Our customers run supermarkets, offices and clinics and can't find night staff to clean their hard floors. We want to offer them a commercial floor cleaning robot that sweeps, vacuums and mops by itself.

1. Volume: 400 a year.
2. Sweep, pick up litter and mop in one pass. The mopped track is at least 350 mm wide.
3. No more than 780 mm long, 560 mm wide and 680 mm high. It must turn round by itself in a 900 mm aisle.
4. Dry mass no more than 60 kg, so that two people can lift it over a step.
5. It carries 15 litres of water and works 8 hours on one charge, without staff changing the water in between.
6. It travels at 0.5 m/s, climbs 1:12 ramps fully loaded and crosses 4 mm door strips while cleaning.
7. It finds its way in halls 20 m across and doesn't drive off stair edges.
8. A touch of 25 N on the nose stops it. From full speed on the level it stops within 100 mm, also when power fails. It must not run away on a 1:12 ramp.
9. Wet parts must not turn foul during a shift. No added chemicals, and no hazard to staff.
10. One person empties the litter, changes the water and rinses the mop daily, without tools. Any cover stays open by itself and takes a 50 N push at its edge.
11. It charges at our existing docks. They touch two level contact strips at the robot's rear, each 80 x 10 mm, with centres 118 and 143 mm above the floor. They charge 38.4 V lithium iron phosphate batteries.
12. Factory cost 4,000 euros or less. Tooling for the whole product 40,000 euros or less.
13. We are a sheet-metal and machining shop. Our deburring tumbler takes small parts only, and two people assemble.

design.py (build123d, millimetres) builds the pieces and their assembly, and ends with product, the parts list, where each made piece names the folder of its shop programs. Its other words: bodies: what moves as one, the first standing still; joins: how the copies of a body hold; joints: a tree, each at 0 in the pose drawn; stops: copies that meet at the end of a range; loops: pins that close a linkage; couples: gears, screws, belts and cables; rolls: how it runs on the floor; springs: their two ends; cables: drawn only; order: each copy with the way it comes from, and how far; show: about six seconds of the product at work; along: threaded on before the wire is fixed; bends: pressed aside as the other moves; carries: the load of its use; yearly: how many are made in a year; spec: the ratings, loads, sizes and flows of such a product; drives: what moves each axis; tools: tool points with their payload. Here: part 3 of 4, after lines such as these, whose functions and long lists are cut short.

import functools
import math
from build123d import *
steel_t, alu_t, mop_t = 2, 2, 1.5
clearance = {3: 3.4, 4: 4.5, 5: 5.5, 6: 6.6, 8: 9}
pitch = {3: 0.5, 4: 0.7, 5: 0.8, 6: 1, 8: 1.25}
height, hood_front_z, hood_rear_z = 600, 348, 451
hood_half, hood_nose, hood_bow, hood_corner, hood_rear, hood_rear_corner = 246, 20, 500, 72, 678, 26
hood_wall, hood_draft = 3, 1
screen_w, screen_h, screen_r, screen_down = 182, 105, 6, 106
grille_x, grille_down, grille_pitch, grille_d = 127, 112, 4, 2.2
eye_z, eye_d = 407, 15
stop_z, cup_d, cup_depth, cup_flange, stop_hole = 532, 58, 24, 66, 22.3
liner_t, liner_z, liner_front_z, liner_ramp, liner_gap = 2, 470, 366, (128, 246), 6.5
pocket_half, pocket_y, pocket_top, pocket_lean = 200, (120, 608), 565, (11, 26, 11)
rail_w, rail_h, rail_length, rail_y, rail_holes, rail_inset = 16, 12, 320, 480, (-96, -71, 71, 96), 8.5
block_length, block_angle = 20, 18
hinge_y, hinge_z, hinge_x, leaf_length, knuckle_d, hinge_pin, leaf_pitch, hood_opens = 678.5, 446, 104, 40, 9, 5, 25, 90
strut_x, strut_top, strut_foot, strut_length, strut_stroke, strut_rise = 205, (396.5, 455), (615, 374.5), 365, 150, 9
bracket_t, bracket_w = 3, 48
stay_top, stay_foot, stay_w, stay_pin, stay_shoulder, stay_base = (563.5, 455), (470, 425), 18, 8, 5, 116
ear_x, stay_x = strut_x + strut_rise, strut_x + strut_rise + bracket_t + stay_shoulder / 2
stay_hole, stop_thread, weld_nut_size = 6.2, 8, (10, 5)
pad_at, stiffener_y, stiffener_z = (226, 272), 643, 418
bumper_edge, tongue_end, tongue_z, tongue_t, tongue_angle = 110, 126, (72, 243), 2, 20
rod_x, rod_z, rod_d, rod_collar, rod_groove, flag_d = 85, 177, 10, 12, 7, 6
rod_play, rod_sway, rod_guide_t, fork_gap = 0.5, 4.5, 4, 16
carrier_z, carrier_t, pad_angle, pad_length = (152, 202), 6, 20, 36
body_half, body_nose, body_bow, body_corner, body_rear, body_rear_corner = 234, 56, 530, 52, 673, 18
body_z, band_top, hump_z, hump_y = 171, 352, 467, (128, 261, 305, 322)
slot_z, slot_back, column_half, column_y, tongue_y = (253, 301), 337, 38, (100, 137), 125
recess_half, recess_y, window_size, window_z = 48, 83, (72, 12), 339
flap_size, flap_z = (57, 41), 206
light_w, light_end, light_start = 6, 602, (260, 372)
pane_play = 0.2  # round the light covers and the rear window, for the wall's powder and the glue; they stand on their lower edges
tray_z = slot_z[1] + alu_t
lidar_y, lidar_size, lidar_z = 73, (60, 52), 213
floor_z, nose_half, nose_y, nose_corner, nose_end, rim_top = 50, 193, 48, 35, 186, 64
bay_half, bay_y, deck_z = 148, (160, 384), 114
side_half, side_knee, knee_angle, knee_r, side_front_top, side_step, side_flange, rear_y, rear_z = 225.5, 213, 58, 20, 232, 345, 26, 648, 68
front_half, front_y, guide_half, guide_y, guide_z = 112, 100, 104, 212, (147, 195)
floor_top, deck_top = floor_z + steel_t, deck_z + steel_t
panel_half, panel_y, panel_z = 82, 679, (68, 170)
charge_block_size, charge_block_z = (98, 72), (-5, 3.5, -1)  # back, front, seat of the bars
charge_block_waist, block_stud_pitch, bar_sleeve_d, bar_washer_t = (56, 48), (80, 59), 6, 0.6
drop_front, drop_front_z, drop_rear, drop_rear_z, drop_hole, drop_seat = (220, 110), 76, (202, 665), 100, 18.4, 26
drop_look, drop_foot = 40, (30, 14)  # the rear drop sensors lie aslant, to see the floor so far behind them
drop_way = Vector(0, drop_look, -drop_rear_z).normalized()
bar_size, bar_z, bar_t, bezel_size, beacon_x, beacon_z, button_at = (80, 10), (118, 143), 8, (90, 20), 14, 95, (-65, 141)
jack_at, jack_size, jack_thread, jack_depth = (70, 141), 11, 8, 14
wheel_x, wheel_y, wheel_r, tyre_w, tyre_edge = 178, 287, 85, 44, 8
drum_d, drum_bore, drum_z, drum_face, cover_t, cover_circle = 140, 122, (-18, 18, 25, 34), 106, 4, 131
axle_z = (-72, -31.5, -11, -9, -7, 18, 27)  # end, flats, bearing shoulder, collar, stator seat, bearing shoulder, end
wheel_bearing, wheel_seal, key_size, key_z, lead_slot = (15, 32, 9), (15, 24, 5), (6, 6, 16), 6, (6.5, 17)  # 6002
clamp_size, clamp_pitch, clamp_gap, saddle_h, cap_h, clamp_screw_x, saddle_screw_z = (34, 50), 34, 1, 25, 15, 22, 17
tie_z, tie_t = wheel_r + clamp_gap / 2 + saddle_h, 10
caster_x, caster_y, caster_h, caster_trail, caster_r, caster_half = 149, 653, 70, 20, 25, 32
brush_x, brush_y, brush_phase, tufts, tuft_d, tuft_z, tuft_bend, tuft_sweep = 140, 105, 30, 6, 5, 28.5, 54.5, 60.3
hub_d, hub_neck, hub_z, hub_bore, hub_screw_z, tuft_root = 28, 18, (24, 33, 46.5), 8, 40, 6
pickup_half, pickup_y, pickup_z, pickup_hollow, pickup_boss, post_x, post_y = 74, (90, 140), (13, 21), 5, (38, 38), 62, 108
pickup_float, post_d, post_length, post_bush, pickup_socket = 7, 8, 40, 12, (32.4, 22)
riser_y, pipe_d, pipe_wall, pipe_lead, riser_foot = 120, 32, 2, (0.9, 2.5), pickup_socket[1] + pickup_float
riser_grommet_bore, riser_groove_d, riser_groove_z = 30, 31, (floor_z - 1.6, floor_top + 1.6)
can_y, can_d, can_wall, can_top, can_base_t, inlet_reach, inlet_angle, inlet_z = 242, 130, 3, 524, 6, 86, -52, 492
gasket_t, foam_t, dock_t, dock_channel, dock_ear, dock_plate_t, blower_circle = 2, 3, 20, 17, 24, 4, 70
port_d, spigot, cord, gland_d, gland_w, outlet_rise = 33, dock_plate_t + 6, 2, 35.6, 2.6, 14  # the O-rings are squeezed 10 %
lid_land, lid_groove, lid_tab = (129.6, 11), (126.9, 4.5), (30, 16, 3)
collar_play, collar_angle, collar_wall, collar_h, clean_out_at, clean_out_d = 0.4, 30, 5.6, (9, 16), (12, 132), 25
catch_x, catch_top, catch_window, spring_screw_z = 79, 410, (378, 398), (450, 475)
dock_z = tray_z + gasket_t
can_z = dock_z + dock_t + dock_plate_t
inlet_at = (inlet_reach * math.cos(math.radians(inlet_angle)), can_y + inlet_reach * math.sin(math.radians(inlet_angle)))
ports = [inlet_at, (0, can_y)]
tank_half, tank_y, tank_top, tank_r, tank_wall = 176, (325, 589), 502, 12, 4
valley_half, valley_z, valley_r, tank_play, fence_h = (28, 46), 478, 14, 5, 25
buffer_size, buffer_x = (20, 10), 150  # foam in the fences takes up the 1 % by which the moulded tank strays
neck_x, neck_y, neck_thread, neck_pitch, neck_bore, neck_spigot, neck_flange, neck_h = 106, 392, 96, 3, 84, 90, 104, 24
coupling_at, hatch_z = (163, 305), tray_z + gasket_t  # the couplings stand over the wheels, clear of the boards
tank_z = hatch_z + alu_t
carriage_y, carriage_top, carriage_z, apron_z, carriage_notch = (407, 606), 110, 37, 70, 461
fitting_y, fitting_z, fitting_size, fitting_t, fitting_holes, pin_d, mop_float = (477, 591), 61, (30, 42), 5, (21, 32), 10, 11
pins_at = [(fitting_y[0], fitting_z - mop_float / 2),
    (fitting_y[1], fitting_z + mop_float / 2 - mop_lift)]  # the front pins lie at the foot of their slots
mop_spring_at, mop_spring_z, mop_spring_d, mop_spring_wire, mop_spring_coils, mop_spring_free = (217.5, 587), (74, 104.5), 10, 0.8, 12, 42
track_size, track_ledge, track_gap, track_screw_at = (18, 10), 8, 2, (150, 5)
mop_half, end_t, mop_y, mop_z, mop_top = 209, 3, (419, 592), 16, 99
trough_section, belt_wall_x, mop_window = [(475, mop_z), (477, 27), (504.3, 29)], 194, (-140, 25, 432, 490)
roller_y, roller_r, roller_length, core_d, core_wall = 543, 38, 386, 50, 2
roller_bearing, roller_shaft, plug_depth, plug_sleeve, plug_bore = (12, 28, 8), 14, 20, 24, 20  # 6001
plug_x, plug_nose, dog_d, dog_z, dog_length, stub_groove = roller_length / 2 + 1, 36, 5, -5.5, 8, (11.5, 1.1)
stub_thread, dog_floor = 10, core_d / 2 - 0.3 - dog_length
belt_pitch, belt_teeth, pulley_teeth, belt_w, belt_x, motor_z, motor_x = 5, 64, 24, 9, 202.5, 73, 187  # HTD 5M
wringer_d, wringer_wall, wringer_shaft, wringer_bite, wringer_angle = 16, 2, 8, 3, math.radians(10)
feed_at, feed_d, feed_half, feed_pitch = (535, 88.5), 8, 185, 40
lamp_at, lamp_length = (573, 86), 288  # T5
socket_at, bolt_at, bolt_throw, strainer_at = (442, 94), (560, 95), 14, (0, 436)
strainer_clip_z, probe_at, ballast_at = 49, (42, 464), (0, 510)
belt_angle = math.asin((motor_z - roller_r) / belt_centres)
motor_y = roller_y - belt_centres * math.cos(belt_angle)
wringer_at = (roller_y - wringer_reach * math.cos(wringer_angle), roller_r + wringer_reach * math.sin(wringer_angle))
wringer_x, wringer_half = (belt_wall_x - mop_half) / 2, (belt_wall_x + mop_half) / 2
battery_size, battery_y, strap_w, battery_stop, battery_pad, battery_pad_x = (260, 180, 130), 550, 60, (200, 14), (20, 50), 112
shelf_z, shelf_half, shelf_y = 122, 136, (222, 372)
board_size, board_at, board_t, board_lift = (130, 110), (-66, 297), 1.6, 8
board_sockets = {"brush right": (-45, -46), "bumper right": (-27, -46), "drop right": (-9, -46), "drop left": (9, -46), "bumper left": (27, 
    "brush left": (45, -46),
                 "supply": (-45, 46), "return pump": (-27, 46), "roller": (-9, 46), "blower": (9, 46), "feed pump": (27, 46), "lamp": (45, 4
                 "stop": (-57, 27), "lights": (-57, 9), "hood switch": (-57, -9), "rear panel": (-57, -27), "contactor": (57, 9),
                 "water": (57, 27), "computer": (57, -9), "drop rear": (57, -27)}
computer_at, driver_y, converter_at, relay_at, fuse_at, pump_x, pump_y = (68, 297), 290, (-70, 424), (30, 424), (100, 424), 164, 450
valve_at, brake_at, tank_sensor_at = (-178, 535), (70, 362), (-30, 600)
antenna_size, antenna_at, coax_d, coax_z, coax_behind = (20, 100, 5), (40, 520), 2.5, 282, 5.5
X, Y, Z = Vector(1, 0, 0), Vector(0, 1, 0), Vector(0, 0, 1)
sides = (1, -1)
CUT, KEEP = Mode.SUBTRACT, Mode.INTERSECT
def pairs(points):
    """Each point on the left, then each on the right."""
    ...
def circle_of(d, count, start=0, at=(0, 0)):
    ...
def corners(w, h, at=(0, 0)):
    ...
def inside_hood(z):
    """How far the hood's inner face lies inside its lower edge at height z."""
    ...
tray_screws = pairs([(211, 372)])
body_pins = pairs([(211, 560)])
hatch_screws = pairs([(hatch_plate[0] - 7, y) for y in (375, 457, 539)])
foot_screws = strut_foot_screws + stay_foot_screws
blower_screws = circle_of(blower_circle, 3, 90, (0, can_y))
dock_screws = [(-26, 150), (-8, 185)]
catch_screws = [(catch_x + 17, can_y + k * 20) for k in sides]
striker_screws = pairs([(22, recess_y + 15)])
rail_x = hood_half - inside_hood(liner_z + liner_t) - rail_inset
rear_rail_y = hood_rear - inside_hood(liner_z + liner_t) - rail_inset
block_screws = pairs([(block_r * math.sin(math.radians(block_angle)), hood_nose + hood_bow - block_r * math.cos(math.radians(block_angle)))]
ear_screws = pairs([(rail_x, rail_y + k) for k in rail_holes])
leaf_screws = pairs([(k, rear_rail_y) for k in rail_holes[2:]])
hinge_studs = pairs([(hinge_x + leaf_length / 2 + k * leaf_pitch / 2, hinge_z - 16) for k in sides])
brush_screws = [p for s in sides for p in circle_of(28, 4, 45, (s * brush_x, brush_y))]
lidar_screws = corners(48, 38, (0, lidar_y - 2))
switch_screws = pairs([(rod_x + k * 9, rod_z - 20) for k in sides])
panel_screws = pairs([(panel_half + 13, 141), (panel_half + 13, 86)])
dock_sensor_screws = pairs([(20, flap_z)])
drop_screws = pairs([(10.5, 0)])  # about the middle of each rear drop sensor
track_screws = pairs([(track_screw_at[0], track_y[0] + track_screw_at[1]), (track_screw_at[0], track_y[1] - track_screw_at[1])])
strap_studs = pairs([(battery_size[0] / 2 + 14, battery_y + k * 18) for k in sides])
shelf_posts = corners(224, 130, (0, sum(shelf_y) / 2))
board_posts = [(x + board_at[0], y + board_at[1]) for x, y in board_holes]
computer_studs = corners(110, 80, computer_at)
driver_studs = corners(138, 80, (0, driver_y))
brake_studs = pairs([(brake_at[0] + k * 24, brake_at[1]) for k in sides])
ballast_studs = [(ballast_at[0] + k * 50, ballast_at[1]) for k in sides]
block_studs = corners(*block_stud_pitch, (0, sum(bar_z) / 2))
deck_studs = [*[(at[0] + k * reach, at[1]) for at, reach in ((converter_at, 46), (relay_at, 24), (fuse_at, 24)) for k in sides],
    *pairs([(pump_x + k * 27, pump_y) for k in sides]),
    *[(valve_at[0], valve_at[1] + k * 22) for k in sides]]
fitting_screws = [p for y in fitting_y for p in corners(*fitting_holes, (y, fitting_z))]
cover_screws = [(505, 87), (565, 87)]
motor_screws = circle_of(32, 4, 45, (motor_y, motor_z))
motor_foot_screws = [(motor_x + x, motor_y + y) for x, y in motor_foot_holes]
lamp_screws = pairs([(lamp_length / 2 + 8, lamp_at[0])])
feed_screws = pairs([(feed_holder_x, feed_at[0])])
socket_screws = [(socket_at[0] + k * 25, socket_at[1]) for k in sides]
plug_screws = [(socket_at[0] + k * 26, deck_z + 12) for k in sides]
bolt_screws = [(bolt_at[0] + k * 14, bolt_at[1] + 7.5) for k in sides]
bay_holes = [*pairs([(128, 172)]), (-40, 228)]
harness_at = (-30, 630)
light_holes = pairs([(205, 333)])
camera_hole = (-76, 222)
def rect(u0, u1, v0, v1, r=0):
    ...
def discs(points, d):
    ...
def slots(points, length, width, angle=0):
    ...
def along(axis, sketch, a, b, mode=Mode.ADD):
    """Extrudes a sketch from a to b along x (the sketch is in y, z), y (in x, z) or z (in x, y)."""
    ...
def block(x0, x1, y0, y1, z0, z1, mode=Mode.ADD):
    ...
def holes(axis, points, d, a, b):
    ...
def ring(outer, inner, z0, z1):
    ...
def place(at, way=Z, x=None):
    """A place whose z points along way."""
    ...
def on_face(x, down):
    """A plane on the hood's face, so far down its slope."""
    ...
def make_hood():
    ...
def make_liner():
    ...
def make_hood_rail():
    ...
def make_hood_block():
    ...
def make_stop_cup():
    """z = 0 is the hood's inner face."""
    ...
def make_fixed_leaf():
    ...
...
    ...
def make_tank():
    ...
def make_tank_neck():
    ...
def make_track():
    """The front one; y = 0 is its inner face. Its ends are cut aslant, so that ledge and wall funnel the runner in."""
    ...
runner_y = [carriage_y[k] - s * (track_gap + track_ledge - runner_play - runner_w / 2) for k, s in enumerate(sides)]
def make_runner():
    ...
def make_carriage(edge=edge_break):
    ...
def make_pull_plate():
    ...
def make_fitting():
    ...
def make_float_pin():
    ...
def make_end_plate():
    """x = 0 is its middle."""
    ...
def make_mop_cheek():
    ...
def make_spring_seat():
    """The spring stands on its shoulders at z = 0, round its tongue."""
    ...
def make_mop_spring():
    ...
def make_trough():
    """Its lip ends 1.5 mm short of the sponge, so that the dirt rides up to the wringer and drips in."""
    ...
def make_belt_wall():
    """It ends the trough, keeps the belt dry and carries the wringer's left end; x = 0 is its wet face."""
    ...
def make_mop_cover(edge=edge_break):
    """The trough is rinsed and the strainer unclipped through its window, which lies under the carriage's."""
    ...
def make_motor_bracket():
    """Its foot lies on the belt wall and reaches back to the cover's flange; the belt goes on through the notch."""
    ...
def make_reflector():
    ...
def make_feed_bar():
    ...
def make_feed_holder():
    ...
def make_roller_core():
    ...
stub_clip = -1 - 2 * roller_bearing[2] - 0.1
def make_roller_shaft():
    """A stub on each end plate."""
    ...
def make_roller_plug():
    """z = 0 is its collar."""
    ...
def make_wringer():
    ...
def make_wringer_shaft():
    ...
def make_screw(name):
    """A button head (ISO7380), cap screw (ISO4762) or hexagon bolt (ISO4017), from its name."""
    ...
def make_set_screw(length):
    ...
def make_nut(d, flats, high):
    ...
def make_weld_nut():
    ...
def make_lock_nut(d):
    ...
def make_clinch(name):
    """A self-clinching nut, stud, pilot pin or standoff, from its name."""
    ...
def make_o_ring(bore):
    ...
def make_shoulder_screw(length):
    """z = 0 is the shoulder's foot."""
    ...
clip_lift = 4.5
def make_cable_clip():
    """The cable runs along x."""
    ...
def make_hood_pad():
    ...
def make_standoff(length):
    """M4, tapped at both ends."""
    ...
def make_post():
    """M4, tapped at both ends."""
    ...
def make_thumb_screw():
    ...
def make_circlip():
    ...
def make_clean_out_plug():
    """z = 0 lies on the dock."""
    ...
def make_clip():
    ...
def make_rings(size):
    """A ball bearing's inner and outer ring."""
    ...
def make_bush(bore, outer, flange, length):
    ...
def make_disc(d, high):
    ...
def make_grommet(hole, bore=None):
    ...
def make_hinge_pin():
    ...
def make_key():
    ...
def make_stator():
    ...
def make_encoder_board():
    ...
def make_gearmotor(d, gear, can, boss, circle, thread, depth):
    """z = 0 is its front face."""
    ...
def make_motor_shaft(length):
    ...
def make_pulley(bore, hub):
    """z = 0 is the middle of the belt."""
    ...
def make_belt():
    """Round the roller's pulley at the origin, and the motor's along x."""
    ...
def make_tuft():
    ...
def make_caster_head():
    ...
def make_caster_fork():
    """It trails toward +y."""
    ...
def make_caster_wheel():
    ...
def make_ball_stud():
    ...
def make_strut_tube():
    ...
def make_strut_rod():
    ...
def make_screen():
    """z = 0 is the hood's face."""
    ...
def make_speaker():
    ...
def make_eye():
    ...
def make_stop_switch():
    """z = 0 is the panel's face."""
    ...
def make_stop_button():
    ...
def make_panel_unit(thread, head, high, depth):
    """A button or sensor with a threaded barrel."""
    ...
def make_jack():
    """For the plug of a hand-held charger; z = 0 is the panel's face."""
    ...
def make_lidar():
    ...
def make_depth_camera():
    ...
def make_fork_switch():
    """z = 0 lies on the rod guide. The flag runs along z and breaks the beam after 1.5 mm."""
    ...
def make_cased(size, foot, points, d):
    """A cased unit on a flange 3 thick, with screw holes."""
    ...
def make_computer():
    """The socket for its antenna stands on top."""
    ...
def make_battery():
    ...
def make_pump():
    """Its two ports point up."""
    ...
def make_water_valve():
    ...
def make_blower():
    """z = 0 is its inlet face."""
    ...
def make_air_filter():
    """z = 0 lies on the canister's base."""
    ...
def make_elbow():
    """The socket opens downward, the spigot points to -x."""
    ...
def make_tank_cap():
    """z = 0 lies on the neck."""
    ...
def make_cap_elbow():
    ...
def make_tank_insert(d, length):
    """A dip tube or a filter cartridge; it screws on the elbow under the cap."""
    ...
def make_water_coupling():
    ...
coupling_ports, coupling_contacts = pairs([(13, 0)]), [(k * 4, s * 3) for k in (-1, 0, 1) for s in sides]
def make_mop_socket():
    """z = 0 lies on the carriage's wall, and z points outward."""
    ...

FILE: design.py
def make_mop_plug():
    """The fixed half: its live contacts are sunk in it."""
    up = plug_screws[0][1] - socket_at[1]
    with BuildPart() as part:
        along("z", rect(-20, 20, -11, 62, 2), 8, 20)
        along("z", rect(-20, 20, 21, 62, 2), 0, 8)
        along("z", rect(-32, 32, up - 7, up + 7, 2), 0, 3)
        holes("z", [(y - socket_at[0], up) for y, _ in plug_screws], clearance[4], 0, 3)
        along("z", discs(coupling_ports, 6), 1, 8)
        holes("z", coupling_contacts, 2, 8, 16)
    return part.part


def make_feed_elbow():
    with BuildPart() as part:
        along("x", discs([(0, 0)], 13), -12, 10)
        along("y", discs([(-6, 0)], 7), -16, 0)
        holes("x", [(0, 0)], feed_d, 0, 10)
        holes("x", [(0, 0)], 5, -9, 0)
        holes("y", [(-6, 0)], 4, -16, 0)
    return part.part


def make_bolt_case():
    with BuildPart() as part:
        block(-20, 30, -11.5, 7, 0, 1)
        for a, b in ((-20, -12), (20, 30)):
            along("x", discs([(0, 4.1)], 8), a, b)
        holes("x", [(0, 4.1)], 6.1, -21, 31)
        holes("z", [(y - bolt_at[0], bolt_at[1] - z) for y, z in bolt_screws], clearance[3], 0, 1)
    return part.part


def make_bolt():
    with BuildPart() as part:
        along("x", discs([(0, 4.1)], 6), -18, 60)
        along("z", discs([(17, 0)], 5), 4, 16)
    return part.part


def make_lamp():
    with BuildPart() as part:
        along("z", discs([(0, 0)], 16), -lamp_length / 2, lamp_length / 2)
        along("z", discs(pairs([(2.4, 0)]), 2.3), -lamp_length / 2 - 7, lamp_length / 2 + 7)
    return part.part


def make_lamp_holder():
    """x = 0 is the lamp's end."""
    top = mop_top - 0.8 - lamp_at[1]
    with BuildPart() as part:
        along("x", rect(-9, 9, -9, top, 2), 0, 16)
        holes("x", pairs([(2.4, 0)]), 2.3, 0, 8)
        holes("z", [(8, 0)], 4, top - 9, top)
    return part.part


def make_strainer():
    with BuildPart() as part:
        along("z", slots([(0, 0)], 70, 26), 0, 8)
        along("z", discs([(0, 0)], 8), 8, 44)
        holes("z", [(0, 0)], 5, 1, 44)
        along("x", rect(-10, 10, 1, 3), -35, 35, CUT)
    return part.part


def make_strainer_clip():
    """The strainer's stem is at the origin, and snaps in from +y."""
    wall = mop_y[0] + mop_t - strainer_at[1]
    with BuildPart() as part:
        block(-5.5, 5.5, wall, 4.5, -5, 5)
        holes("z", [(0, 0)], 8, -5, 5)
        block(-3.6, 3.6, 0, 5, -5, 5, CUT)
        holes("y", [(0, 0)], 3, wall, wall + 8)
    return part.part


def make_probe():
    """z = 0 lies on the mop's cover; its electrodes end 7 mm over the trough's floor."""
    with BuildPart() as part:
        add(make_panel_unit(12, 16, 2, 25))
        along("z", discs(pairs([(3, 0)]), 2), mop_z + 7 - mop_top, -25)
    return part.part


def make_bar(length, width, high):
    with BuildPart() as part:
        block(-length / 2, length / 2, -width / 2, width / 2, 0, high)
    return part.part


# Places

def at_wheel(s, z=0):
    return place((s * (wheel_x + z), wheel_y, wheel_r), X * s, Y * s)


def at_clamp(s):
    return place((s * (bay_half - steel_t), wheel_y, wheel_r), Z, X * s)


def at_brush(s):
    return Location((s * brush_x, brush_y, 0), (0, 0, 90 - s * (90 + brush_phase)))


def at_roller(x):
    return place((x, roller_y, roller_r), X, belt_way)


def at_strut(s, end, way):
    return place((s * strut_x, *end), X * -s, Vector(0, strut_foot[0] - strut_top[0], strut_foot[1] - strut_top[1]).normalized() * way)


def on_wall(s, x, p):
    """On a face that looks to side s, with y up."""
    return place((s * x, *p), X * s, Y * s)


def at_plug(s, z=0):
    return on_wall(s, plug_x + z, (roller_y, roller_r))


def at_wringer(s, out=0):
    return on_wall(s, s * wringer_x + wringer_half + out, wringer_at)


def on_back(p, y):
    return place((p[0], y, p[1]), Y, -X)


def on_top(points, z):
    return [Pos(*p, z) for p in points]


def under(points, z):
    return [place((*p, z), -Z) for p in points]


belt_way = Vector(0, -math.cos(belt_angle), math.sin(belt_angle))
at_motor = place((motor_x, motor_y, motor_z), X, belt_way)
at_pulley = at_motor * Pos(0, 0, belt_x - motor_x)
at_cup = Location((0, hood_rear - inside_hood(stop_z), stop_z), (hood_draft - 90, 0, 0))
at_stop = at_cup * Pos(0, 0, hood_wall - cup_depth)
at_block = on_back((0, sum(bar_z) / 2), panel_y - steel_t)
at_computer = Pos(*computer_at, shelf_z + alu_t)
tank_middle = sum(tank_y) / 2
necks = pairs([(neck_x, neck_y)])
buffer_z = tank_z + fence_h - buffer_size[1] / 2
buffers = [*(on_wall(-s, -tank_half - tank_play, (tank_middle, buffer_z)) for s in sides),
    *(place((s * buffer_x, y - k * tank_play, buffer_z), Y * k) for y, k in zip(tank_y, sides) for s in sides)]
cap_z = tank_top + neck_h
board_z = shelf_z + alu_t + board_lift
cover_top = mop_top + mop_t
pads = pairs([pad_at])
posts, post_top = pairs([(post_x, post_y)]), pickup_z[1] + post_length
drop_sensors = under(pairs([drop_front]), drop_front_z)
rear_drops = [place((*p, drop_rear_z), drop_way) for p in pairs([drop_rear])]
guide_back = guide_y + steel_t + rod_guide_t
stay_way = Vector(0, stay_foot[0] - stay_top[0], stay_foot[1] - stay_top[1]).normalized()
light_x, light_run = body_half - alu_t - clip_lift, [(400, 425), (305, 380)]
harness_x, harness_z = harness_at[0] + 3, pocket_top + liner_t + clip_lift
magnet_at = (0, recess_y + 15)
# The reed switch lies on the recess's flange, clear of the steel striker, under a bar magnet of its own
hood_switch_at, hood_switch_size, switch_magnet_t = (37, magnet_at[1]), (6, 20, 6), 4

# name: the self-clinching part, and its places in each sheet
inserts = {
    "Clinch nut": ("CLINCH M4", {
        "Left side-1": under([p for p in tray_screws + foot_screws if p[0] > 0], slot_z[1] - steel_t),
        "Right side-1": under([p for p in tray_screws + foot_screws if p[0] < 0], slot_z[1] - steel_t)
        + [on_wall(1, steel_t - side_half, p) for p in plug_screws],
        "Rear plate-1": [place((x, rear_y, z), -Y) for x, z in panel_screws],
        "Tray-1": under(dock_screws + catch_screws + hatch_screws, slot_z[1]),
        "Motor bracket-1": under(motor_foot_screws, mop_top - steel_t),
    }),
    "Small clinch nut": ("CLINCH M3", {
        "Rear guide-1": [place((x, guide_y, z), -Y) for x, z in switch_screws],
        "Rear plate-1": [place((x, rear_y, z), -Y) for x, z in dock_sensor_screws],
        "Mop carriage-1": [on_wall(-s, mop_t - side_half, p) for s in sides for p in fitting_screws + (socket_screws + bolt_screws) * (s < 0)],
    }),
    "Stud": ("STUD M4x12", {"Floor-1": on_top(driver_studs + brake_studs, floor_z), "Deck-1": on_top(deck_studs + strap_studs, deck_z),
        "Mop cover-1": under(ballast_studs, cover_top)}),
    "Body pin": ("PIN M4x12", {"Left side-1": on_top(body_pins[:1], slot_z[1] - steel_t), "Right side-1": on_top(body_pins[1:], slot_z[1] - steel_t)}),
    "Block stud": ("STUD M4x15", {"Charging panel-1": [place((x, panel_y, z), -Y) for x, z in block_studs]}),
    "Post stud": ("STUD M4x10", {"Floor-1": on_top(shelf_posts, floor_z)}),
    "Hinge stud": ("STUD M4x15", {"Body wall-1": [place((x, body_rear, z), -Y) for x, z in hinge_studs]}),
    "Computer stud": ("STUD M3x10", {"Board shelf-1": on_top(computer_studs, shelf_z)}),
    "Board post": ("STANDOFF M3x10", {"Board shelf-1": on_top(board_posts, shelf_z)}),
}

# name: the standard screw or lock nut, and the place of each. Every screw has a nylon locking patch,
# but the roller's: its stub turns freely until it is drawn tight, so it takes liquid thread lock.
screws = {
    "Track screw": ("ISO7380 M4x10", on_top(track_screws, deck_top)),
    "Saddle screw": ("ISO7380 M6x12", [on_wall(s, bay_half, (wheel_y + k * clamp_pitch / 2, wheel_r + saddle_screw_z)) for s in sides
        for k in sides]),
    "Cap screw": ("ISO4762 M6x50", [at_clamp(s) * p for s in sides for p in under(clamp_holes, -cap_h - clamp_gap / 2)]),
    "Wheel screw": ("ISO7380 M4x12", [at_wheel(s) * p for s in sides for p in under(circle_of(cover_circle, 6), drum_z[0] - cover_t)]),
    "Brush motor screw": ("ISO7380 M3x8", under(brush_screws, floor_z)),
    "Post screw": ("ISO7380 M4x10", on_top(posts, post_top + 1)),
    "Pickup screw": ("ISO7380 M4x10", under(posts, pickup_z[0] + pickup_hollow)),
    "Lidar screw": ("ISO7380 M3x8", under(lidar_screws, lidar_z - steel_t)),
    "Rod screw": ("ISO7380 M5x16", [place((x, carrier_y - carrier_t, z), -Y) for x, z in pairs([(rod_x, rod_z)])]),
    "Switch screw": ("ISO7380 M3x12", [on_back(p, guide_back + 3) for p in switch_screws]),
    "Driver nut": ("ISO10511 M4", on_top(driver_studs + brake_studs, floor_top + 3)),
    "Shelf screw": ("ISO7380 M4x8", on_top(shelf_posts, shelf_z + alu_t)),
    "Board screw": ("ISO7380 M3x6", on_top(board_posts, board_z + board_t)),
    "Computer nut": ("ISO10511 M3", on_top(computer_studs, shelf_z + alu_t + 3)),
    "Deck nut": ("ISO10511 M4", on_top(deck_studs, deck_top + 3)),
    "Strap nut": ("ISO10511 M4", on_top(strap_studs, deck_top + steel_t)),
    "Bar screw": ("ISO7380 M3x8", [at_block * p for p in under(bar_studs, charge_block_z[0] - bar_washer_t)]),
    "Block nut": ("ISO10511 M4", [at_block * p for p in under(corners(*block_stud_pitch), charge_block_z[0])]),
    "Panel screw": ("ISO7380 M4x6", [on_back(p, rear_y + 2 * steel_t) for p in panel_screws]),
    "Dock sensor screw": ("ISO7380 M3x8", [on_back(p, rear_y + steel_t + 3) for p in dock_sensor_screws]),
    "Rear drop screw": ("ISO7380 M3x6", [p * q for p in rear_drops for q in on_top(drop_screws, 3)]),
    "Plug screw": ("ISO7380 M4x8", [on_wall(-1, side_half + 3, p) for p in plug_screws]),
    "Tray screw": ("ISO7380 M4x6", on_top(tray_screws, tray_z)),
    "Foot screw": ("ISO7380 M4x10", on_top(foot_screws, tray_z + bracket_t)),
    "Hatch screw": ("ISO7380 M4x10", on_top(hatch_screws, tank_z)),
    "Blower screw": ("ISO4762 M4x20", on_top(blower_screws, dock_z + 8)),
    "Dock screw": ("ISO4762 M4x16", on_top(dock_screws, dock_z + 8)),
    "Catch screw": ("ISO7380 M4x6", on_top(catch_screws, tray_z + steel_t)),
    "Striker screw": ("ISO7380 M3x10", on_top(striker_screws, band_top + alu_t + steel_t)),
    "Hinge nut": ("ISO10511 M4", [place((x, body_rear - alu_t - 6, z), -Y) for x, z in hinge_studs]),
    "Ear nut": ("ISO10511 M6", [on_wall(s, ear_x + bracket_t, p) for p in (strut_foot, strut_top) for s in sides] + [on_wall(-s, -ear_x, stay_top)
        for s in sides]),
    "Spring screw": ("ISO7380 M3x8", [on_wall(1, can_d / 2 + 0.5, (can_y, z)) for z in spring_screw_z]),
    "Liner screw": ("ISO7380 M4x12", under(block_screws, liner_front_z)),
    "Ear screw": ("ISO7380 M4x16", under(ear_screws, liner_z - bracket_t)),
    "Leaf screw": ("ISO7380 M4x16", under(leaf_screws, liner_z - 4)),
    "Fitting screw": ("ISO7380 M3x8", [on_wall(s, side_half + fitting_t, p) for s in sides for p in fitting_screws]),
    "Socket screw": ("ISO7380 M3x6", [on_wall(-1, side_half + 3, p) for p in socket_screws]),
    "Bolt screw": ("ISO7380 M3x4", [on_wall(-1, side_half + 1, p) for p in bolt_screws]),
    "Roller screw": ("ISO4017 M6x10", [on_wall(1, mop_half + end_t, (roller_y, roller_r))]),
    "Wringer screw": ("ISO7380 M4x8", [at_wringer(1, mop_t), at_wringer(-1, end_t)]),
    "Clip screw": ("ISO7380 M3x8", [place((strainer_at[0], mop_y[0], strainer_clip_z), -Y)]),
    "Ballast nut": ("ISO10511 M4", under(ballast_studs, mop_top - 3)),
    "Mop cover screw": ("ISO7380 M3x5", [on_wall(s, mop_half + end_t + mop_t, p) for s in sides for p in cover_screws]),
    "Mop motor screw": ("ISO7380 M4x8", [on_wall(1, motor_x + steel_t, p) for p in motor_screws]),
    "Tension screw": ("ISO7380 M4x6", on_top(motor_foot_screws, cover_top)),
    "Lamp screw": ("ISO7380 M4x10", on_top(lamp_screws, cover_top)),
    "Feed screw": ("ISO7380 M4x6", on_top(feed_screws, cover_top)),
}


def fitted(name):
    size, places = screws[name]
    return copies(make_lock_nut(int(size[-1])) if size.startswith("ISO10511") else make_screw(size), places)


def clinched(name):
    size, sheets = inserts[name]
    return [p * make_clinch(size) for places in sheets.values() for p in places]


def copies(shape, places):
    return [p * shape for p in places]


if __name__ == "__main__":
    wheels = [at_wheel(s) for s in sides]
    wheel_seats = [at_wheel(s, z) for s in sides for z in (axle_z[2] - wheel_bearing[2], axle_z[5])]
    roller_seats = [at_plug(s, -1 - k * roller_bearing[2]) for s in sides for k in (1, 2)]
    plugs = [at_plug(s) for s in sides]
    casters = on_top(pairs([(caster_x, caster_y)]), caster_h)
    brush_motors = [at_brush(s) * place((0, 0, floor_top), -Z) for s in sides]
    rods = [on_back(p, carrier_y) for p in pairs([(rod_x, rod_z)])]
    assembly = Compound(children=[
        make_floor(),  # Floor-1
        make_nose_rim(),  # Nose rim-1
        make_bay_wall(),  # Bay wall-1
        make_bulkhead(),  # Bulkhead-1
        make_front_bracket(),  # Front bracket-1
        make_rear_guide(),  # Rear guide-1
        *copies(make_gusset(), [Location((0, 0, rim_top + steel_t / 2), (0, 90 - 90 * s, 0)) for s in sides]),  # Gusset
        make_left_side(),  # Left side-1
        make_right_side(),  # Right side-1
        make_deck(),  # Deck-1
        *copies(make_battery_stop(), [Pos(0, battery_y + k * (battery_size[1] + 1 + steel_t) / 2, deck_top) for k in sides]),  # Battery stop
        make_rear_plate(),  # Rear plate-1
        *copies(make_sensor_bracket(), [Location((0, drop_front[1], 0), (0, 0, 90 - 90 * s)) for s in sides]),  # Sensor bracket
        *copies(make_sensor_tab(), on_top(pairs([drop_rear]), drop_rear_z)),  # Sensor tab
        *copies(make_caster_bracket(), on_top(pairs([(caster_x, caster_y)]), 0)),  # Caster bracket
        *copies(make_track(), [Pos(0, carriage_y[0] - track_gap), Location((0, carriage_y[1] + track_gap, 0), (0, 0, 180))]),  # Mop track
        *copies(make_grommet(18), [on_back(p, bay_y[0]) for p in bay_holes]),  # Bay grommet
        *copies(make_caster_head(), casters),  # Caster head
        *copies(make_caster_fork(), casters),  # Caster fork
        *copies(make_caster_wheel(), [place((x, y + caster_trail, caster_r), X) for x, y in pairs([(caster_x, caster_y)])]),  # Caster wheel
        *copies(make_lock_nut(8), on_top(pairs([(caster_x, caster_y)]), caster_h + bracket_t)),  # Caster nut
        *copies(make_saddle(), [at_clamp(s) for s in sides]),  # Axle saddle
        *copies(make_axle_cap(), [at_clamp(s) * Rot(180, 0, 0) for s in sides]),  # Axle cap
        Pos(0, wheel_y, tie_z) * make_axle_tie(),  # Axle tie-1
        *copies(make_axle(), wheels),  # Axle
        *copies(make_key(), wheels),  # Stator key
        *copies(make_stator(), wheels),  # Wheel stator
        *copies(make_encoder_board(), wheels),  # Encoder board
        *copies(make_rings(wheel_bearing)[0], wheel_seats),  # Wheel bearing inner
        *copies(make_rings(wheel_bearing)[1], wheel_seats),  # Wheel bearing outer
        *copies(make_drum(), wheels),  # Wheel drum
        *copies(ring(drum_bore - 0.1, 112.4, axle_z[3], drum_z[1]), wheels),  # Wheel rotor
        *copies(make_wheel_cover(), wheels),  # Wheel cover
        *copies(ring(54, 42.1, drum_z[0] + 3, drum_z[0] + 6), wheels),  # Encoder ring
        *copies(ring(wheel_seal[1] + 0.2, wheel_seal[0], 0, wheel_seal[2]), [at_wheel(s, axle_z[2] - wheel_bearing[2] - 8) for s in sides]),  # Wheel seal
        *copies(make_tyre(), wheels),  # Tyre
        *copies(make_gearmotor(36, 33, 57, 22, 28, 3, 7), [place((x, y, floor_top), -Z) for x, y in pairs([(brush_x, brush_y)])]),  # Brush motor
        *copies(make_motor_shaft(20), brush_motors),  # Brush motor shaft
        *copies(make_felt_ring(), [at_brush(s) * Pos(0, 0, hub_z[2]) for s in sides]),  # Felt ring
        *copies(make_brush_hub(), [at_brush(s) for s in sides]),  # Brush hub
        *copies(make_tuft(), [at_brush(s) * Rot(0, 0, 360 * k / tufts) for s in sides for k in range(tufts)]),  # Tuft
        *copies(make_set_screw(5), [*(at_brush(s) * place((8, 0, hub_screw_z), X) for s in sides), at_pulley * place((8, 0, -9.25), X)]),  # Set screw
        *copies(make_set_screw(4), [*(place((x, y - feed_d / 2 - 4, feed_at[1]), -Y) for x, y in feed_screws), at_roller(belt_x) * place((plug_sleeve / 2 + 4, 0, 0), X)]),  # Short set screw
        make_pickup(),  # Pickup-1
        make_pickup_lip(),  # Pickup lip-1
        *copies(make_post(), on_top(posts, pickup_z[1])),  # Pickup post
        *copies(make_bush(post_d + 0.3, post_bush + 0.08, 16, post_top - floor_z), under(posts, floor_z)),  # Post bush
        *copies(ring(12, 4.3, 0, 1), on_top(posts, post_top)),  # Post washer
        Pos(0, riser_y, floor_z) * make_grommet(pipe_d + 4, riser_grommet_bore),  # Riser grommet-1
        Pos(0, riser_y, riser_foot) * make_riser(),  # Riser-1
        *copies(make_panel_unit(18, 23, 3, 30), drop_sensors),  # Drop sensor
        *copies(make_nut(18, 24, 4), [p * Pos(0, 0, -steel_t - 4) for p in drop_sensors]),  # Drop sensor nut
        *copies(make_cased((14, 12, 10), drop_foot, drop_screws, 3), rear_drops),  # Rear drop sensor
        Pos(0, lidar_y, lidar_z) * make_lidar(),  # Lidar-1
        make_bumper(),  # Bumper-1
        *copies(make_bumper_tongue(), [Location((0, 0, sum(tongue_z) / 2), (0, 90 - 90 * s, 0)) for s in sides]),  # Bumper tongue
        make_carrier(),  # Bumper carrier-1
        *copies(make_bumper_rod(), rods),  # Bumper rod
        *copies(make_bumper_spring(), rods),  # Bumper spring
        *copies(make_clip(), [p * Location((0, 0, rod_steps[1]), (0, 0, 180)) for p in rods]),  # Rod clip
        *copies(make_bush(rod_d + 0.05, rod_collar + 0.06, 18, 6), [place((x, front_y, z), -Y) for x, z in pairs([(rod_x, rod_z)])]),  # Rod bush
        *copies(make_rod_guide(), [on_back(p, guide_y + steel_t) for p in pairs([(rod_x, rod_z)])]),  # Rod guide
        *copies(make_fork_switch(), [on_back(p, guide_back) for p in pairs([(rod_x, rod_z)])]),  # Bumper switch
        Pos(0, driver_y, floor_top) * make_cased((124, 97, 31), (150, 97), corners(138, 80), 4),  # Wheel driver-1
        *copies(make_cased((36, 36, 45), (58, 36), pairs([(24, 0)]), 4), on_top(pairs([brake_at]), floor_top)),  # Brake relay
        *copies(make_standoff(shelf_z - floor_top), on_top(shelf_posts, floor_top)),  # Shelf post
        make_board_shelf(),  # Board shelf-1
        Pos(*board_at, board_z) * make_control_board(),  # Control board-1
        at_computer * make_computer(),  # Computer-1
        Pos(0, battery_y, deck_top) * make_battery(),  # Battery-1
        make_battery_strap(),  # Battery strap-1
        *copies(make_battery_pad(), on_top(pairs([(battery_pad_x, battery_y)]), deck_top + battery_size[2] + gasket_t - foam_t)),  # Battery pad
        Pos(*converter_at, deck_top) * make_cased((78, 56, 32), (104, 56), pairs([(46, 0)]), 4),  # Converter-1
        Pos(*relay_at, deck_top) * make_cased((36, 36, 45), (58, 36), pairs([(24, 0)]), 4),  # Contactor-1
        Pos(*fuse_at, deck_top) * make_cased((36, 24, 25), (58, 24), pairs([(24, 0)]), 4),  # Fuse holder-1
        Pos(pump_x, pump_y, deck_top) * make_pump(),  # Feed pump-1
        Pos(-pump_x, pump_y, deck_top) * make_pump(),  # Return pump-1
        Pos(*valve_at, deck_top) * make_water_valve(),  # Water valve-1
        make_charge_panel(),  # Charging panel-1
        at_block * make_charge_block(),  # Charging block-1
        *copies(make_charge_bar(), [at_block * p for p in on_top(bar_rows, charge_block_z[2])]),  # Charging bar
        *copies(ring(bar_sleeve_d, 3.2, charge_block_z[0], charge_block_z[2]), [at_block * p for p in on_top(bar_studs, 0)]),  # Bar sleeve
        *copies(ring(7, 3.2, 0, bar_washer_t), [at_block * p for p in under(bar_studs, charge_block_z[0])]),  # Bar washer
        *copies(make_panel_unit(16, 19, 2, 16), [on_back(p, panel_y) for p in pairs([(beacon_x, beacon_z)])]),  # Rear sensor
        *copies(make_nut(16, 19, 3), [on_back(p, panel_y - steel_t - 3) for p in pairs([(beacon_x, beacon_z)])]),  # Rear sensor nut
        on_back(button_at, panel_y) * make_panel_unit(19, 24, 3, 28),  # Power button-1
        on_back(button_at, panel_y - steel_t - 3) * make_nut(19, 22, 3),  # Power button nut-1
        on_back(jack_at, panel_y) * make_jack(),  # Charging jack-1
        on_back(jack_at, panel_y - steel_t - 2) * make_nut(jack_thread, 10, 2),  # Jack nut-1
        on_back((0, flap_z), rear_y + steel_t) * make_cased((28, 18, 18), (48, 18), pairs([(20, 0)]), 3),  # Dock sensor-1
        on_wall(-1, side_half, socket_at) * make_mop_plug(),  # Mop plug-1
        make_body_wall(),  # Body wall-1
        make_tray(),  # Tray-1
        make_hatch(),  # Hatch-1
        Pos(0, 0, hatch_z - foam_t) * make_hatch_gasket(),  # Hatch gasket-1
        Pos(*tank_sensor_at, tank_z) * make_bar(30, 12, 20),  # Tank sensor-1
        make_stiffener(),  # Stiffener-1
        make_recess(),  # Recess-1
        *copies(make_slot_wall(), [Location((0, 0, sum(slot_z) / 2), (0, 90 - 90 * s, 0)) for s in sides]),  # Slot wall
        make_slot_floor(),  # Slot floor-1

        *copies(make_body_lip(), [Pos(s * (body_half - alu_t - 10)) for s in sides]),  # Body lip
        *copies(make_tank_fence(), [Location((0, tank_middle, 0), (0, 0, 90 - 90 * s)) for s in sides]),  # Tank fence
        *copies(make_bar(*buffer_size, tank_play), buffers),  # Tank buffer
        *copies(make_light_cover(), [Pos(s * (body_half - alu_t / 2), 0, -pane_play) for s in sides]),  # Light cover
        *copies(make_bar(200, 8, 2), [place((s * (body_half - alu_t), 495, hood_rear_z - light_w - 1), X * -s) for s in sides]),  # Light strip
        *copies(make_cable_clip(), [*(place((s * (body_half - alu_t), *(sum(v) / 2 for v in zip(*light_run))), X * -s, Vector(0, *light_run[0]) - Vector(0, *light_run[1])) for s in sides), *(place((harness_x, y, harness_z - clip_lift), Z, Y) for y in (220, 560))]),  # Cable clip
        on_back((0, flap_z - pane_play), body_rear - alu_t) * make_flap(),  # Rear window-1
        make_depth_camera(),  # Depth camera-1
        make_striker(),  # Striker-1
        Pos(*hood_switch_at, band_top + alu_t) * make_bar(*hood_switch_size),  # Hood switch-1
        *copies(make_grommet(14), on_top(light_holes + [camera_hole], slot_z[1])),  # Tray grommet
        *copies(make_grommet(20), [Pos(*harness_at, slot_z[1]), Pos(*harness_at, liner_z)]),  # Harness grommet
        *copies(make_water_coupling(), on_top(pairs([coupling_at]), tray_z)),  # Water coupling
        *copies(make_nut(14, 19, 4), on_top(pairs([coupling_at]), slot_z[1] - 4)),  # Coupling nut
        Pos(0, 0, tray_z) * make_dock_gasket(),  # Dock gasket-1
        *copies(ring(8, 4.3, 0, gasket_t), on_top(blower_screws + dock_screws, tray_z) + on_top(blower_screws, slot_z[1] - gasket_t) + on_top(hatch_screws, tray_z)),  # Gasket spacer
        make_dock(),  # Canister dock-1
        *copies(make_o_ring(pipe_d), on_top(ports, dock_z + dock_t - gland_w / 2)),  # Port seal
        make_dock_plate(),  # Dock plate-1
        Pos(*clean_out_at, dock_z + dock_t) * make_clean_out_plug(),  # Clean-out plug-1
        Pos(0, can_y, slot_z[1] - foam_t) * make_blower_gasket(),  # Blower gasket-1
        Pos(0, can_y, slot_z[1] - gasket_t) * make_blower(),  # Blower-1
        make_canister_catch(),  # Canister catch-1
        make_canister_base(),  # Canister base-1
        Pos(0, can_y) * make_canister(),  # Canister-1
        Pos(0, can_y, can_top - lid_groove[1]) * make_o_ring(lid_groove[0] - 0.3),  # Lid seal-1
        Pos(0, can_y, can_top) * make_canister_lid(),  # Canister lid-1
        Pos(*inlet_at, can_z - spigot) * make_inlet_pipe(),  # Inlet pipe-1
        Pos(0, can_y, can_z - spigot) * make_outlet_pipe(),  # Outlet pipe-1
        place((*inlet_at, inlet_z), Z, inlet_way()) * make_elbow(),  # Inlet elbow-1
        Pos(0, can_y, can_z + can_base_t) * make_air_filter(),  # Air filter-1
        Pos(0, can_y) * make_canister_spring(),  # Canister spring-1
        *copies(make_nut(3, 5.5, 2.4), [on_wall(1, can_d / 2 - can_wall - 2.5, (can_y, z)) for z in spring_screw_z]),  # Spring nut
        make_tank(),  # Tank-1
        make_tank_handle(),  # Tank handle-1
        *copies(make_tank_neck(), on_top(necks, tank_top)),  # Tank neck
        *copies(make_tank_cap(), on_top(necks, cap_z)),  # Tank cap
        *copies(make_cap_elbow(), on_top(necks, cap_z + 3)),  # Cap elbow
        Pos(*necks[0], cap_z) * make_tank_insert(12, 211),  # Dip tube-1
        Pos(*necks[1], cap_z) * make_tank_insert(70, 140),  # Water filter-1
        make_hood(),  # Hood-1
        make_liner(),  # Hood liner-1
        Pos(*antenna_at, pocket_top + liner_t) * make_bar(*antenna_size),  # Antenna-1
        *copies(make_hood_rail(), [*(place((s * rail_x, rail_y, liner_z + liner_t), Z, Y * -s) for s in sides), Pos(0, rear_rail_y, liner_z + liner_t)]),  # Hood rail
        *copies(make_hood_block(), [Location((*p, liner_front_z + liner_t), (0, 0, 180 + s * block_angle)) for s, p in zip(sides, block_screws)] + [place((s * rail_x, pad_at[1], liner_z + liner_t), Z, Y * -s) for s in sides]),  # Hood block
        on_face(0, screen_down).location * make_screen(),  # Screen-1
        *copies(make_speaker(), [on_face(s * grille_x, grille_down).offset(-hood_wall - 0.1).location for s in sides]),  # Speaker
        place((0, hood_nose + 1.5, eye_z), -Y) * make_eye(),  # Front camera-1
        at_cup * make_stop_cup(),  # Stop cup-1
        at_stop * make_stop_switch(),  # Stop switch-1
        at_stop * make_stop_button(),  # Stop button-1
        at_stop * Pos(0, 0, -7) * make_nut(22, 27, 5),  # Stop nut-1
        *copies(make_hood_pad(), on_top(pads, liner_z)),  # Hood pad
        Pos(*magnet_at, liner_front_z - 10) * make_disc(20, 10),  # Hood magnet-1
        Pos(*hood_switch_at, liner_front_z - switch_magnet_t) * make_bar(*hood_switch_size[:2], switch_magnet_t),  # Switch magnet-1
        *copies(make_fixed_leaf(), [Pos(s * (hinge_x + leaf_length / 2), hinge_y, hinge_z) for s in sides]),  # Fixed leaf
        *copies(make_moving_leaf(), [Pos(s * sum(rail_holes[2:]) / 2, hinge_y, hinge_z) for s in sides]),  # Moving leaf
        *copies(make_hinge_pin(), [on_wall(s, hinge_x + leaf_length, (hinge_y, hinge_z)) for s in sides]),  # Hinge pin
        *copies(make_strut_ear(), [Location((0, y, 0), (0, 0, 90 - 90 * s)) for y, _ in (strut_top, stay_top) for s in sides]),  # Strut ear
        *copies(make_strut_foot(), [Location((0, strut_foot[0], 0), (0, 0, 90 - 90 * s)) for s in sides]),  # Strut foot
        *copies(make_ball_stud(), [place((s * ear_x, *p), X * -s) for p in (strut_foot, strut_top) for s in sides]),  # Ball stud
        *copies(make_strut_tube(), [at_strut(s, strut_top, 1) for s in sides]),  # Gas spring tube
        *copies(make_strut_rod(), [at_strut(s, strut_foot, -1) for s in sides]),  # Gas spring rod
        *copies(make_stay(), [place((s * stay_x, *stay_top), X, stay_way) for s in sides]),  # Stay
        *copies(make_stay_foot(), [Location((0, stay_foot[0], 0), (0, 0, 90 - 90 * s)) for s in sides]),  # Stay foot
        *copies(make_weld_nut(), [on_wall(s, stay_x + stay_shoulder / 2 + bracket_t, stay_foot) for s in sides]),  # Weld nut
        *copies(make_shoulder_screw(10), [on_wall(s, stay_x - stay_shoulder / 2, stay_top) for s in sides]),  # Stay pin
        *copies(make_shoulder_screw(stop_thread), [on_wall(-s, -stay_x - stay_shoulder / 2, stay_foot) for s in sides]),  # Stay stop
        make_carriage(),  # Mop carriage-1
        *copies(make_runner(), on_top([(0, y) for y in runner_y], carriage_top)),  # Mop runner
        make_pull_plate(),  # Pull plate-1
        *copies(make_fitting(), [on_wall(s, side_half, (y, fitting_z)) for s in sides for y in fitting_y]),  # Float guide
        on_wall(-1, side_half, socket_at) * make_mop_socket(),  # Mop socket-1
        place((-side_half, *bolt_at), -X, Y) * make_bolt_case(),  # Bolt case-1
        place((-side_half, *bolt_at), -X, Y) * make_bolt(),  # Bolt-1
        make_trough(),  # Trough-1
        Pos(belt_wall_x) * make_belt_wall(),  # Belt wall-1
        *copies(make_end_plate(), [Pos(s * (mop_half + end_t / 2)) for s in sides]),  # End plate
        *copies(make_mop_cheek(), [Pos(s * (mop_half + 1.5 * end_t)) for s in sides]),  # Mop cheek
        *copies(make_float_pin(), [on_wall(s, mop_half + end_t, p) for s in sides for p in pins_at]),  # Float pin
        *copies(make_spring_seat(), on_top(pairs([mop_spring_at]), mop_spring_z[0]) + under(pairs([mop_spring_at]), mop_spring_z[1])),  # Spring seat
        *copies(make_mop_spring(), on_top(pairs([mop_spring_at]), mop_spring_z[0])),  # Mop spring
        make_mop_cover(),  # Mop cover-1
        Pos(*strainer_at, mop_z + mop_t) * make_strainer(),  # Strainer-1
        Pos(*strainer_at, strainer_clip_z) * make_strainer_clip(),  # Strainer clip-1
        Pos(*probe_at, cover_top) * make_probe(),  # Trough probe-1
        Pos(*probe_at, mop_top - 3) * make_nut(12, 15, 3),  # Probe nut-1
        place((*ballast_at, mop_top), -Z) * make_cased((88, 28, 20), (112, 28), pairs([(50, 0)]), 4),  # Lamp ballast-1
        *copies(make_roller_shaft(), plugs),  # Roller shaft
        *copies(make_circlip(), [at_plug(s, stub_clip - 1.05) for s in sides]),  # Roller clip
        on_wall(-1, mop_half + end_t, (roller_y, roller_r)) * make_thumb_screw(),  # Thumb screw-1
        *copies(make_rings(roller_bearing)[0], roller_seats),  # Roller bearing inner
        *copies(make_rings(roller_bearing)[1], roller_seats),  # Roller bearing outer
        at_plug(1, -plug_x) * make_roller_core(),  # Roller core-1
        at_roller(0) * ring(2 * roller_r, core_d + 0.1, -roller_length / 2, roller_length / 2),  # Sponge-1
        *copies(make_roller_plug(), plugs),  # Roller plug
        *copies(make_disc(dog_d + 0.04, dog_length), [p * place((0, dog_floor, dog_z), Y) for p in plugs]),  # Roller dog
        *copies(ring(plug_bore + 0.2, roller_shaft, -5, 0), [on_wall(s, mop_half - 1, (roller_y, roller_r)) for s in sides]),  # Roller seal
        at_roller(belt_x) * make_pulley(plug_sleeve + 0.04, 0),  # Roller pulley-1
        at_roller(belt_x) * make_belt(),  # Belt-1
        at_pulley * make_pulley(8, 6.5),  # Motor pulley-1
        place((motor_x, motor_y, motor_z), X) * make_gearmotor(42, 50, 67, 25, 32, 4, 8),  # Mop motor-1
        at_motor * make_motor_shaft(21),  # Mop motor shaft-1
        make_motor_bracket(),  # Motor bracket-1
        on_wall(1, wringer_x, wringer_at) * make_wringer_shaft(),  # Wringer shaft-1
        on_wall(1, wringer_x, wringer_at) * make_wringer(),  # Wringer-1
        *copies(make_bush(wringer_shaft + 0.1, wringer_d - 2 * wringer_wall + 0.08, wringer_d, 10), [at_wringer(s, -1.3) for s in sides]),  # Wringer bush
        Pos(0, *feed_at) * make_feed_bar(),  # Feed bar-1
        *copies(make_feed_holder(), on_top(feed_screws, feed_at[1])),  # Feed holder
        Pos(-feed_half, *feed_at) * make_feed_elbow(),  # Feed elbow-1
        on_wall(1, feed_half - 8, feed_at) * make_disc(feed_d - 1.2, 8),  # Feed plug-1
        make_reflector(),  # Reflector-1
        on_wall(1, 0, lamp_at) * make_lamp(),  # UVC lamp-1
        *copies(make_lamp_holder(), [place((s * lamp_length / 2, *lamp_at), Z, X * s) for s in sides]),  # Lamp holder
        *clinched("Clinch nut"),  # Clinch nut
        *clinched("Small clinch nut"),  # Small clinch nut
        *clinched("Stud"),  # Stud
        *clinched("Body pin"),  # Body pin
        *clinched("Block stud"),  # Block stud
        *clinched("Post stud"),  # Post stud
        *clinched("Hinge stud"),  # Hinge stud
        *clinched("Computer stud"),  # Computer stud
        *clinched("Board post"),  # Board post
        *fitted("Track screw"),  # Track screw
        *fitted("Saddle screw"),  # Saddle screw
        *fitted("Cap screw"),  # Cap screw
        *fitted("Wheel screw"),  # Wheel screw
        *fitted("Brush motor screw"),  # Brush motor screw
        *fitted("Post screw"),  # Post screw
        *fitted("Pickup screw"),  # Pickup screw
        *fitted("Lidar screw"),  # Lidar screw
        *fitted("Rod screw"),  # Rod screw
        *fitted("Switch screw"),  # Switch screw
        *fitted("Driver nut"),  # Driver nut
        *fitted("Shelf screw"),  # Shelf screw
        *fitted("Board screw"),  # Board screw
        *fitted("Computer nut"),  # Computer nut
        *fitted("Deck nut"),  # Deck nut
        *fitted("Strap nut"),  # Strap nut
        *fitted("Bar screw"),  # Bar screw
        *fitted("Panel screw"),  # Panel screw
        *fitted("Dock sensor screw"),  # Dock sensor screw
        *fitted("Rear drop screw"),  # Rear drop screw
        *fitted("Plug screw"),  # Plug screw
        *fitted("Tray screw"),  # Tray screw
        *fitted("Foot screw"),  # Foot screw
        *fitted("Blower screw"),  # Blower screw
        *fitted("Dock screw"),  # Dock screw
        *fitted("Catch screw"),  # Catch screw
        *fitted("Striker screw"),  # Striker screw
        *fitted("Hinge nut"),  # Hinge nut
        *fitted("Ear nut"),  # Ear nut
        *fitted("Spring screw"),  # Spring screw
        *fitted("Liner screw"),  # Liner screw
        *fitted("Ear screw"),  # Ear screw
        *fitted("Leaf screw"),  # Leaf screw
        *fitted("Fitting screw"),  # Fitting screw
        *fitted("Socket screw"),  # Socket screw
        *fitted("Bolt screw"),  # Bolt screw
        *fitted("Roller screw"),  # Roller screw
        *fitted("Wringer screw"),  # Wringer screw
        *fitted("Mop cover screw"),  # Mop cover screw
        *fitted("Mop motor screw"),  # Mop motor screw
        *fitted("Tension screw"),  # Tension screw
        *fitted("Lamp screw"),  # Lamp screw
        *fitted("Feed screw"),  # Feed screw
        *fitted("Block nut"),  # Block nut
        *fitted("Hatch screw"),  # Hatch screw
        *fitted("Clip screw"),  # Clip screw
        *fitted("Ballast nut"),  # Ballast nut
    ])


# The product

def made(name, material, finish, **more):
    return {name: {"folder": name.lower().replace(" ", "_"), "material": material, "finish": finish, **more}}


def bought(name, what, material=None, finish=None, grams=None, *threads, **more):
    entry = {"bought": what, "material": material, "finish": finish, "grams": grams, "threads": list(threads), **more}
    return {name: {k: v for k, v in entry.items() if v}}


def thread(male, d, a, b, at=(0, 0), lead=None):
    return {"male": male, "d": d, "pitch": lead or pitch[d], "from": [*at, a], "to": [*at, b]}


def named(name, *numbers):
    return [f"{name}-{k}" for k in numbers]


def both(*names):
    return [f"{name}-{k}" for name in names for k in (1, 2)]


def every(*names):
    return [f"{name}-{k + 1}" for name in names for k in range(len(screws[name][1]))]


def put(names, way=None, travel=60, **more):
    return {"put": [names] if isinstance(names, str) else names, **({"from": list(way), "travel": travel} if way else {}), **more}


def route(names, *moves):
    return {"put": [names] if isinstance(names, str) else names, "path": [list(m) for m in moves]}


def each_side(name, travel=60, way=1):
    return [put(f"{name}-{k}", X * (s * way), travel) for k, s in zip((1, 2), sides)]


def drive(name, *numbers):
    """One step for the screws that go in from the same side."""
    steps = {}
    for k, p in enumerate(screws[name][1], 1):
        if not numbers or k in numbers:
            steps.setdefault(tuple(round(v, 4) + 0.0 for v in p.z_axis.direction), []).append(f"{name}-{k}")
    length = screws[name][0].partition("x")[2] or 8
    return [put(names, way, float(length) + 4) for way, names in steps.items()]


def set_in(sheet):
    """The self-clinching parts of a sheet, each with the side that it is pressed in from."""
    found = {}
    for name, (size, sheets) in inserts.items():
        for k, (owner, p) in enumerate(((owner, p) for owner, places in sheets.items() for p in places), 1):
            if owner == sheet:
                found[f"{name}-{k}"] = tuple(round(v) for v in p.z_axis.direction * (1 if size.startswith("CLINCH") else -1))
    return found


def pressed(sheet):
    """A sheet and its self-clinching parts, which go in before it is welded or coated."""
    found = set_in(sheet)
    return [put(sheet), *(put([name for name in found if found[name] == way], way, 20) for way in sorted(set(found.values())))]


def put_pressed(sheet, way, travel=60):
    name = sheet.lower().replace("-", " ")
    return [group(name, *pressed(sheet)), put("@" + name, way, travel)]


def group(name, *steps):
    return {"group": name, "steps": list(steps)}


def joined(how, *chains):
    """The first copy of each chain to all the others."""
    return [[chain[0], other, how] for chain in chains for other in chain[1:]]


def lead(d, finish, *points, body="frame"):
    """A cable or hose round these corners; a corner that starts with a name lies on that body."""
    owners = [p[0] if isinstance(p[0], str) else body for p in points]
    spots = [Vector(*p[-3:]) for p in points]
    ways = [(b - a).normalized() for a, b in zip(spots, spots[1:])]
    through = [(owners[0], spots[0], ways[0])]
    for k in range(1, len(spots) - 1):
        room = min((spots[k] - spots[k - 1]).length * (0.48 if k > 1 else 0.96),
            (spots[k + 1] - spots[k]).length * (0.48 if k < len(spots) - 2 else 0.96))
        reach = min(room, max(4.2 * d * math.tan(math.radians(ways[k - 1].get_angle(ways[k])) / 2), 3))
        through += [(owners[k], spots[k] - ways[k - 1] * reach, ways[k - 1]), (owners[k], spots[k] + ways[k] * reach, ways[k])]
    through.append((owners[-1], spots[-1], ways[-1]))
    return {"d": d, "finish": finish, "through": [[owner, [round(v, 2) for v in spot], [round(v, 3) for v in way]] for owner, spot, way in through]}


def to_board(socket, z):
    """Down into one of the control board's sockets from height z."""
    x, y = (a + b for a, b in zip(board_sockets[socket], board_at))
    return (x, y, z), (x, y, board_z + board_t)


STEEL, ALU, BAR, PROFILE, INOX = "mild steel S235", "aluminium 5052-H32", "aluminium 6061-T6", "aluminium 6063-T6", "stainless steel 304"
DARK, BLACK, WHITE = "#3a3b3c paint", "#1c1c1d plastic", "#f4f5f5 plastic"
HUB = "brushless hub motor kit 36 V 150 W, 4 N m rated and 10 peak, Hall sensors: stator and magnet ring"
CASTER = "swivel castor 50 x 18 polyurethane, double ball race, stem M8 x 15, 40 kg"
BRUSH_MOTOR = "planetary gear motor 36 mm, 24 V, 27:1, 200 rpm, 0.9 N m"
MOP_MOTOR = "planetary gear motor 42 mm, sealed to IP67 with a shaft seal and a potted lead, 24 V, 51:1, 110 rpm, 2.7 N m rated and 5 peak"
STRUT = "gas spring 6/15, stroke 150, length 365, 70 N, ball sockets"
STOP = "low-profile latching stop switch 22 mm, red head 30, 2 NC, 20 A"
COUPLING = "blind-mate multi-coupling, self-centring, two self-closing water ports and 6 sealed contacts 60 V 8 A"
wet_screws = [f"{name} screw" for name in ("Fitting", "Socket", "Bolt", "Plug", "Roller", "Wringer", "Mop cover", "Mop motor", "Tension", "Lamp",
    "Feed", "Spring", "Clip", "Hatch", "Rear drop")] + ["Ballast nut"]

pieces = {
    **{k: v for name in ("Floor", "Nose rim", "Bay wall", "Bulkhead", "Front bracket", "Rear guide", "Battery stop", "Stay foot", "Gusset",
        "Left side", "Right side", "Deck", "Rear plate", "Caster bracket", "Charging panel", "Strut ear", "Strut foot",
        "Sensor bracket", "Sensor tab") for k,
        v in made(name, STEEL, DARK).items()},
    **{k: v for name in ("Body wall", "Tray", "Recess", "Slot wall", "Slot floor", "Body lip", "Tank fence", "Stiffener", "Hatch") for k,
        v in made(name, ALU, DARK).items()},
    **{k: v for name in ("Mop carriage", "Mop runner", "Pull plate", "Trough", "End plate", "Mop cheek", "Float pin", "Spring seat", "Mop cover",
        "Belt wall") for k, v in made(name, INOX, DARK).items()},
    **{k: v for name in ("Motor bracket", "Roller shaft", "Wringer", "Wringer shaft", "Feed bar", "Float guide", "Canister catch") for k,
        v in made(name, INOX, "stainless steel").items()},
    **{k: v for name in ("Battery strap", "Striker", "Stay") for k, v in made(name, STEEL, "zinc steel").items()},
    **{k: v for name in ("Mop track", "Fixed leaf", "Moving leaf") for k, v in made(name, PROFILE, "black anodised aluminium").items()},
    **{k: v for name in ("Hood rail", "Hood block", "Roller core") for k, v in made(name, PROFILE, "aluminium").items()},
    **{k: v for name in ("Axle saddle", "Axle tie", "Axle cap", "Roller plug", "Feed holder") for k, v in made(name, BAR, "aluminium").items()},
    **{k: v for name in ("Canister", "Canister base", "Inlet pipe", "Outlet pipe") for k, v in made(name, "acrylic", "clear").items()},
    **made("Hood", "ABS", WHITE), **made("Bumper", "ABS", WHITE), **made("Hood liner", "ABS", BLACK), **made("Stop cup", "ABS", "#6d6f70 plastic"),
    **made("Axle", "steel C45", "zinc steel"), **made("Wheel drum", BAR, DARK), **made("Wheel cover", BAR, DARK),
    **made("Tyre", "rubber NR", "#303030 rubber"),
    **made("Brush hub", BAR, "black anodised aluminium"), **made("Felt ring", "felt", "grey felt"), **made("Pickup", "ABS", BLACK),
    **made("Pickup lip", "rubber NBR", "black rubber"), **made("Riser", "PVC", BLACK),
    **made("Bumper rod", "free-cutting steel 11SMnPb30", "nickel"), **made("Bumper spring", "spring steel", "zinc steel"),
    **made("Bumper carrier", ALU, "aluminium"), **made("Battery pad", "foam", "black foam"), **made("Board shelf", ALU, "aluminium"),
    **made("Control board", "FR4", "green"), **made("Charging block", "ABS", BLACK), **made("Charging bar", "brass C260", "nickel"),
    **made("Light cover", "acrylic", "#37393a plastic"), **made("Rear window", "acrylic", "#26272a plastic"),
    **made("Canister dock", "ABS", BLACK), **made("Dock plate", "ABS", BLACK), **made("Dock gasket", "foam", "black foam"),
    **made("Blower gasket", "foam", "black foam"),
    **made("Hatch gasket", "foam", "black foam"), **made("Rod guide", "acetal (POM)", "white plastic"), **made("Bumper tongue", "ABS", WHITE),
    **made("Tank handle", "HDPE", "#e9e9e4 plastic"),
    **made("Mop spring", "stainless spring steel 301", "stainless steel"), **made("Canister lid", "PC", "clear"),
    **made("Canister spring", "stainless spring steel 301", "stainless steel", flexible=True),
    **made("Tank", "HDPE", "#e9e9e4 plastic"), **made("Tank neck", "HDPE", "#e9e9e4 plastic",
        threads=[thread(True, neck_thread, 9, neck_h, lead=neck_pitch)]), **made("Reflector", "aluminium 1050-H14", "polished aluminium"),
    **{name: {"bought": size, "finish": "stainless steel" if name in wet_screws else "blackened steel"} for name, (size, _) in screws.items()},
    **{name: {"bought": size, "finish": DARK if name in ("Hinge stud", "Block stud") else "stainless steel"} for name, (size, _) in inserts.items()
        if not size.startswith("PIN")},
    **bought("Port seal", "ORING 32x2"), **bought("Lid seal", "ORING 126x2"),
    **bought("Body pin", "self-clinching pilot pin 4 x 12, knurled, with a tapered tip", "stainless steel", "stainless steel", 1),
    **bought("Gasket spacer", "round spacer 8 x 4.3 x 2", "aluminium", "aluminium", 0.2),
    **bought("Bar sleeve", "round spacer 6 x 3.2 x 4", "brass", "nickel", 0.7),
    **bought("Bar washer", "conical spring washer DIN 6796 M3", "spring steel", "nickel", 0.15),
    **bought("Post washer", "wide washer ISO 7093 M4", "steel", "blackened steel", 0.8),
    **bought("Post bush", "flanged polymer bush 8 x 12 x 12", "acetal (POM)", BLACK, 1),
    **bought("Roller clip", "circlip DIN 471 12 x 1", "stainless steel", "stainless steel", 0.5),
    **bought("Roller dog", "grooved pin 5 x 8", "stainless steel", "stainless steel", 1.2),
    **bought("Thumb screw", "knurled thumb screw DIN 464 M6 x 10", "stainless steel", "stainless steel", 28, thread(True, 6, 0, -10)),
    **bought("Clean-out plug", "blanking plug 25 with a pull knob", "rubber", "black rubber", 4),
    **bought("Strainer clip", "snap-in pipe clip 8 with an insert M3", "PP", "white plastic", 2, {"male": False, "d": 3, "pitch": 0.5,
        "from": [0, mop_y[0] + mop_t - strainer_at[1], 0], "to": [0, mop_y[0] + mop_t - strainer_at[1] + 8, 0]}),
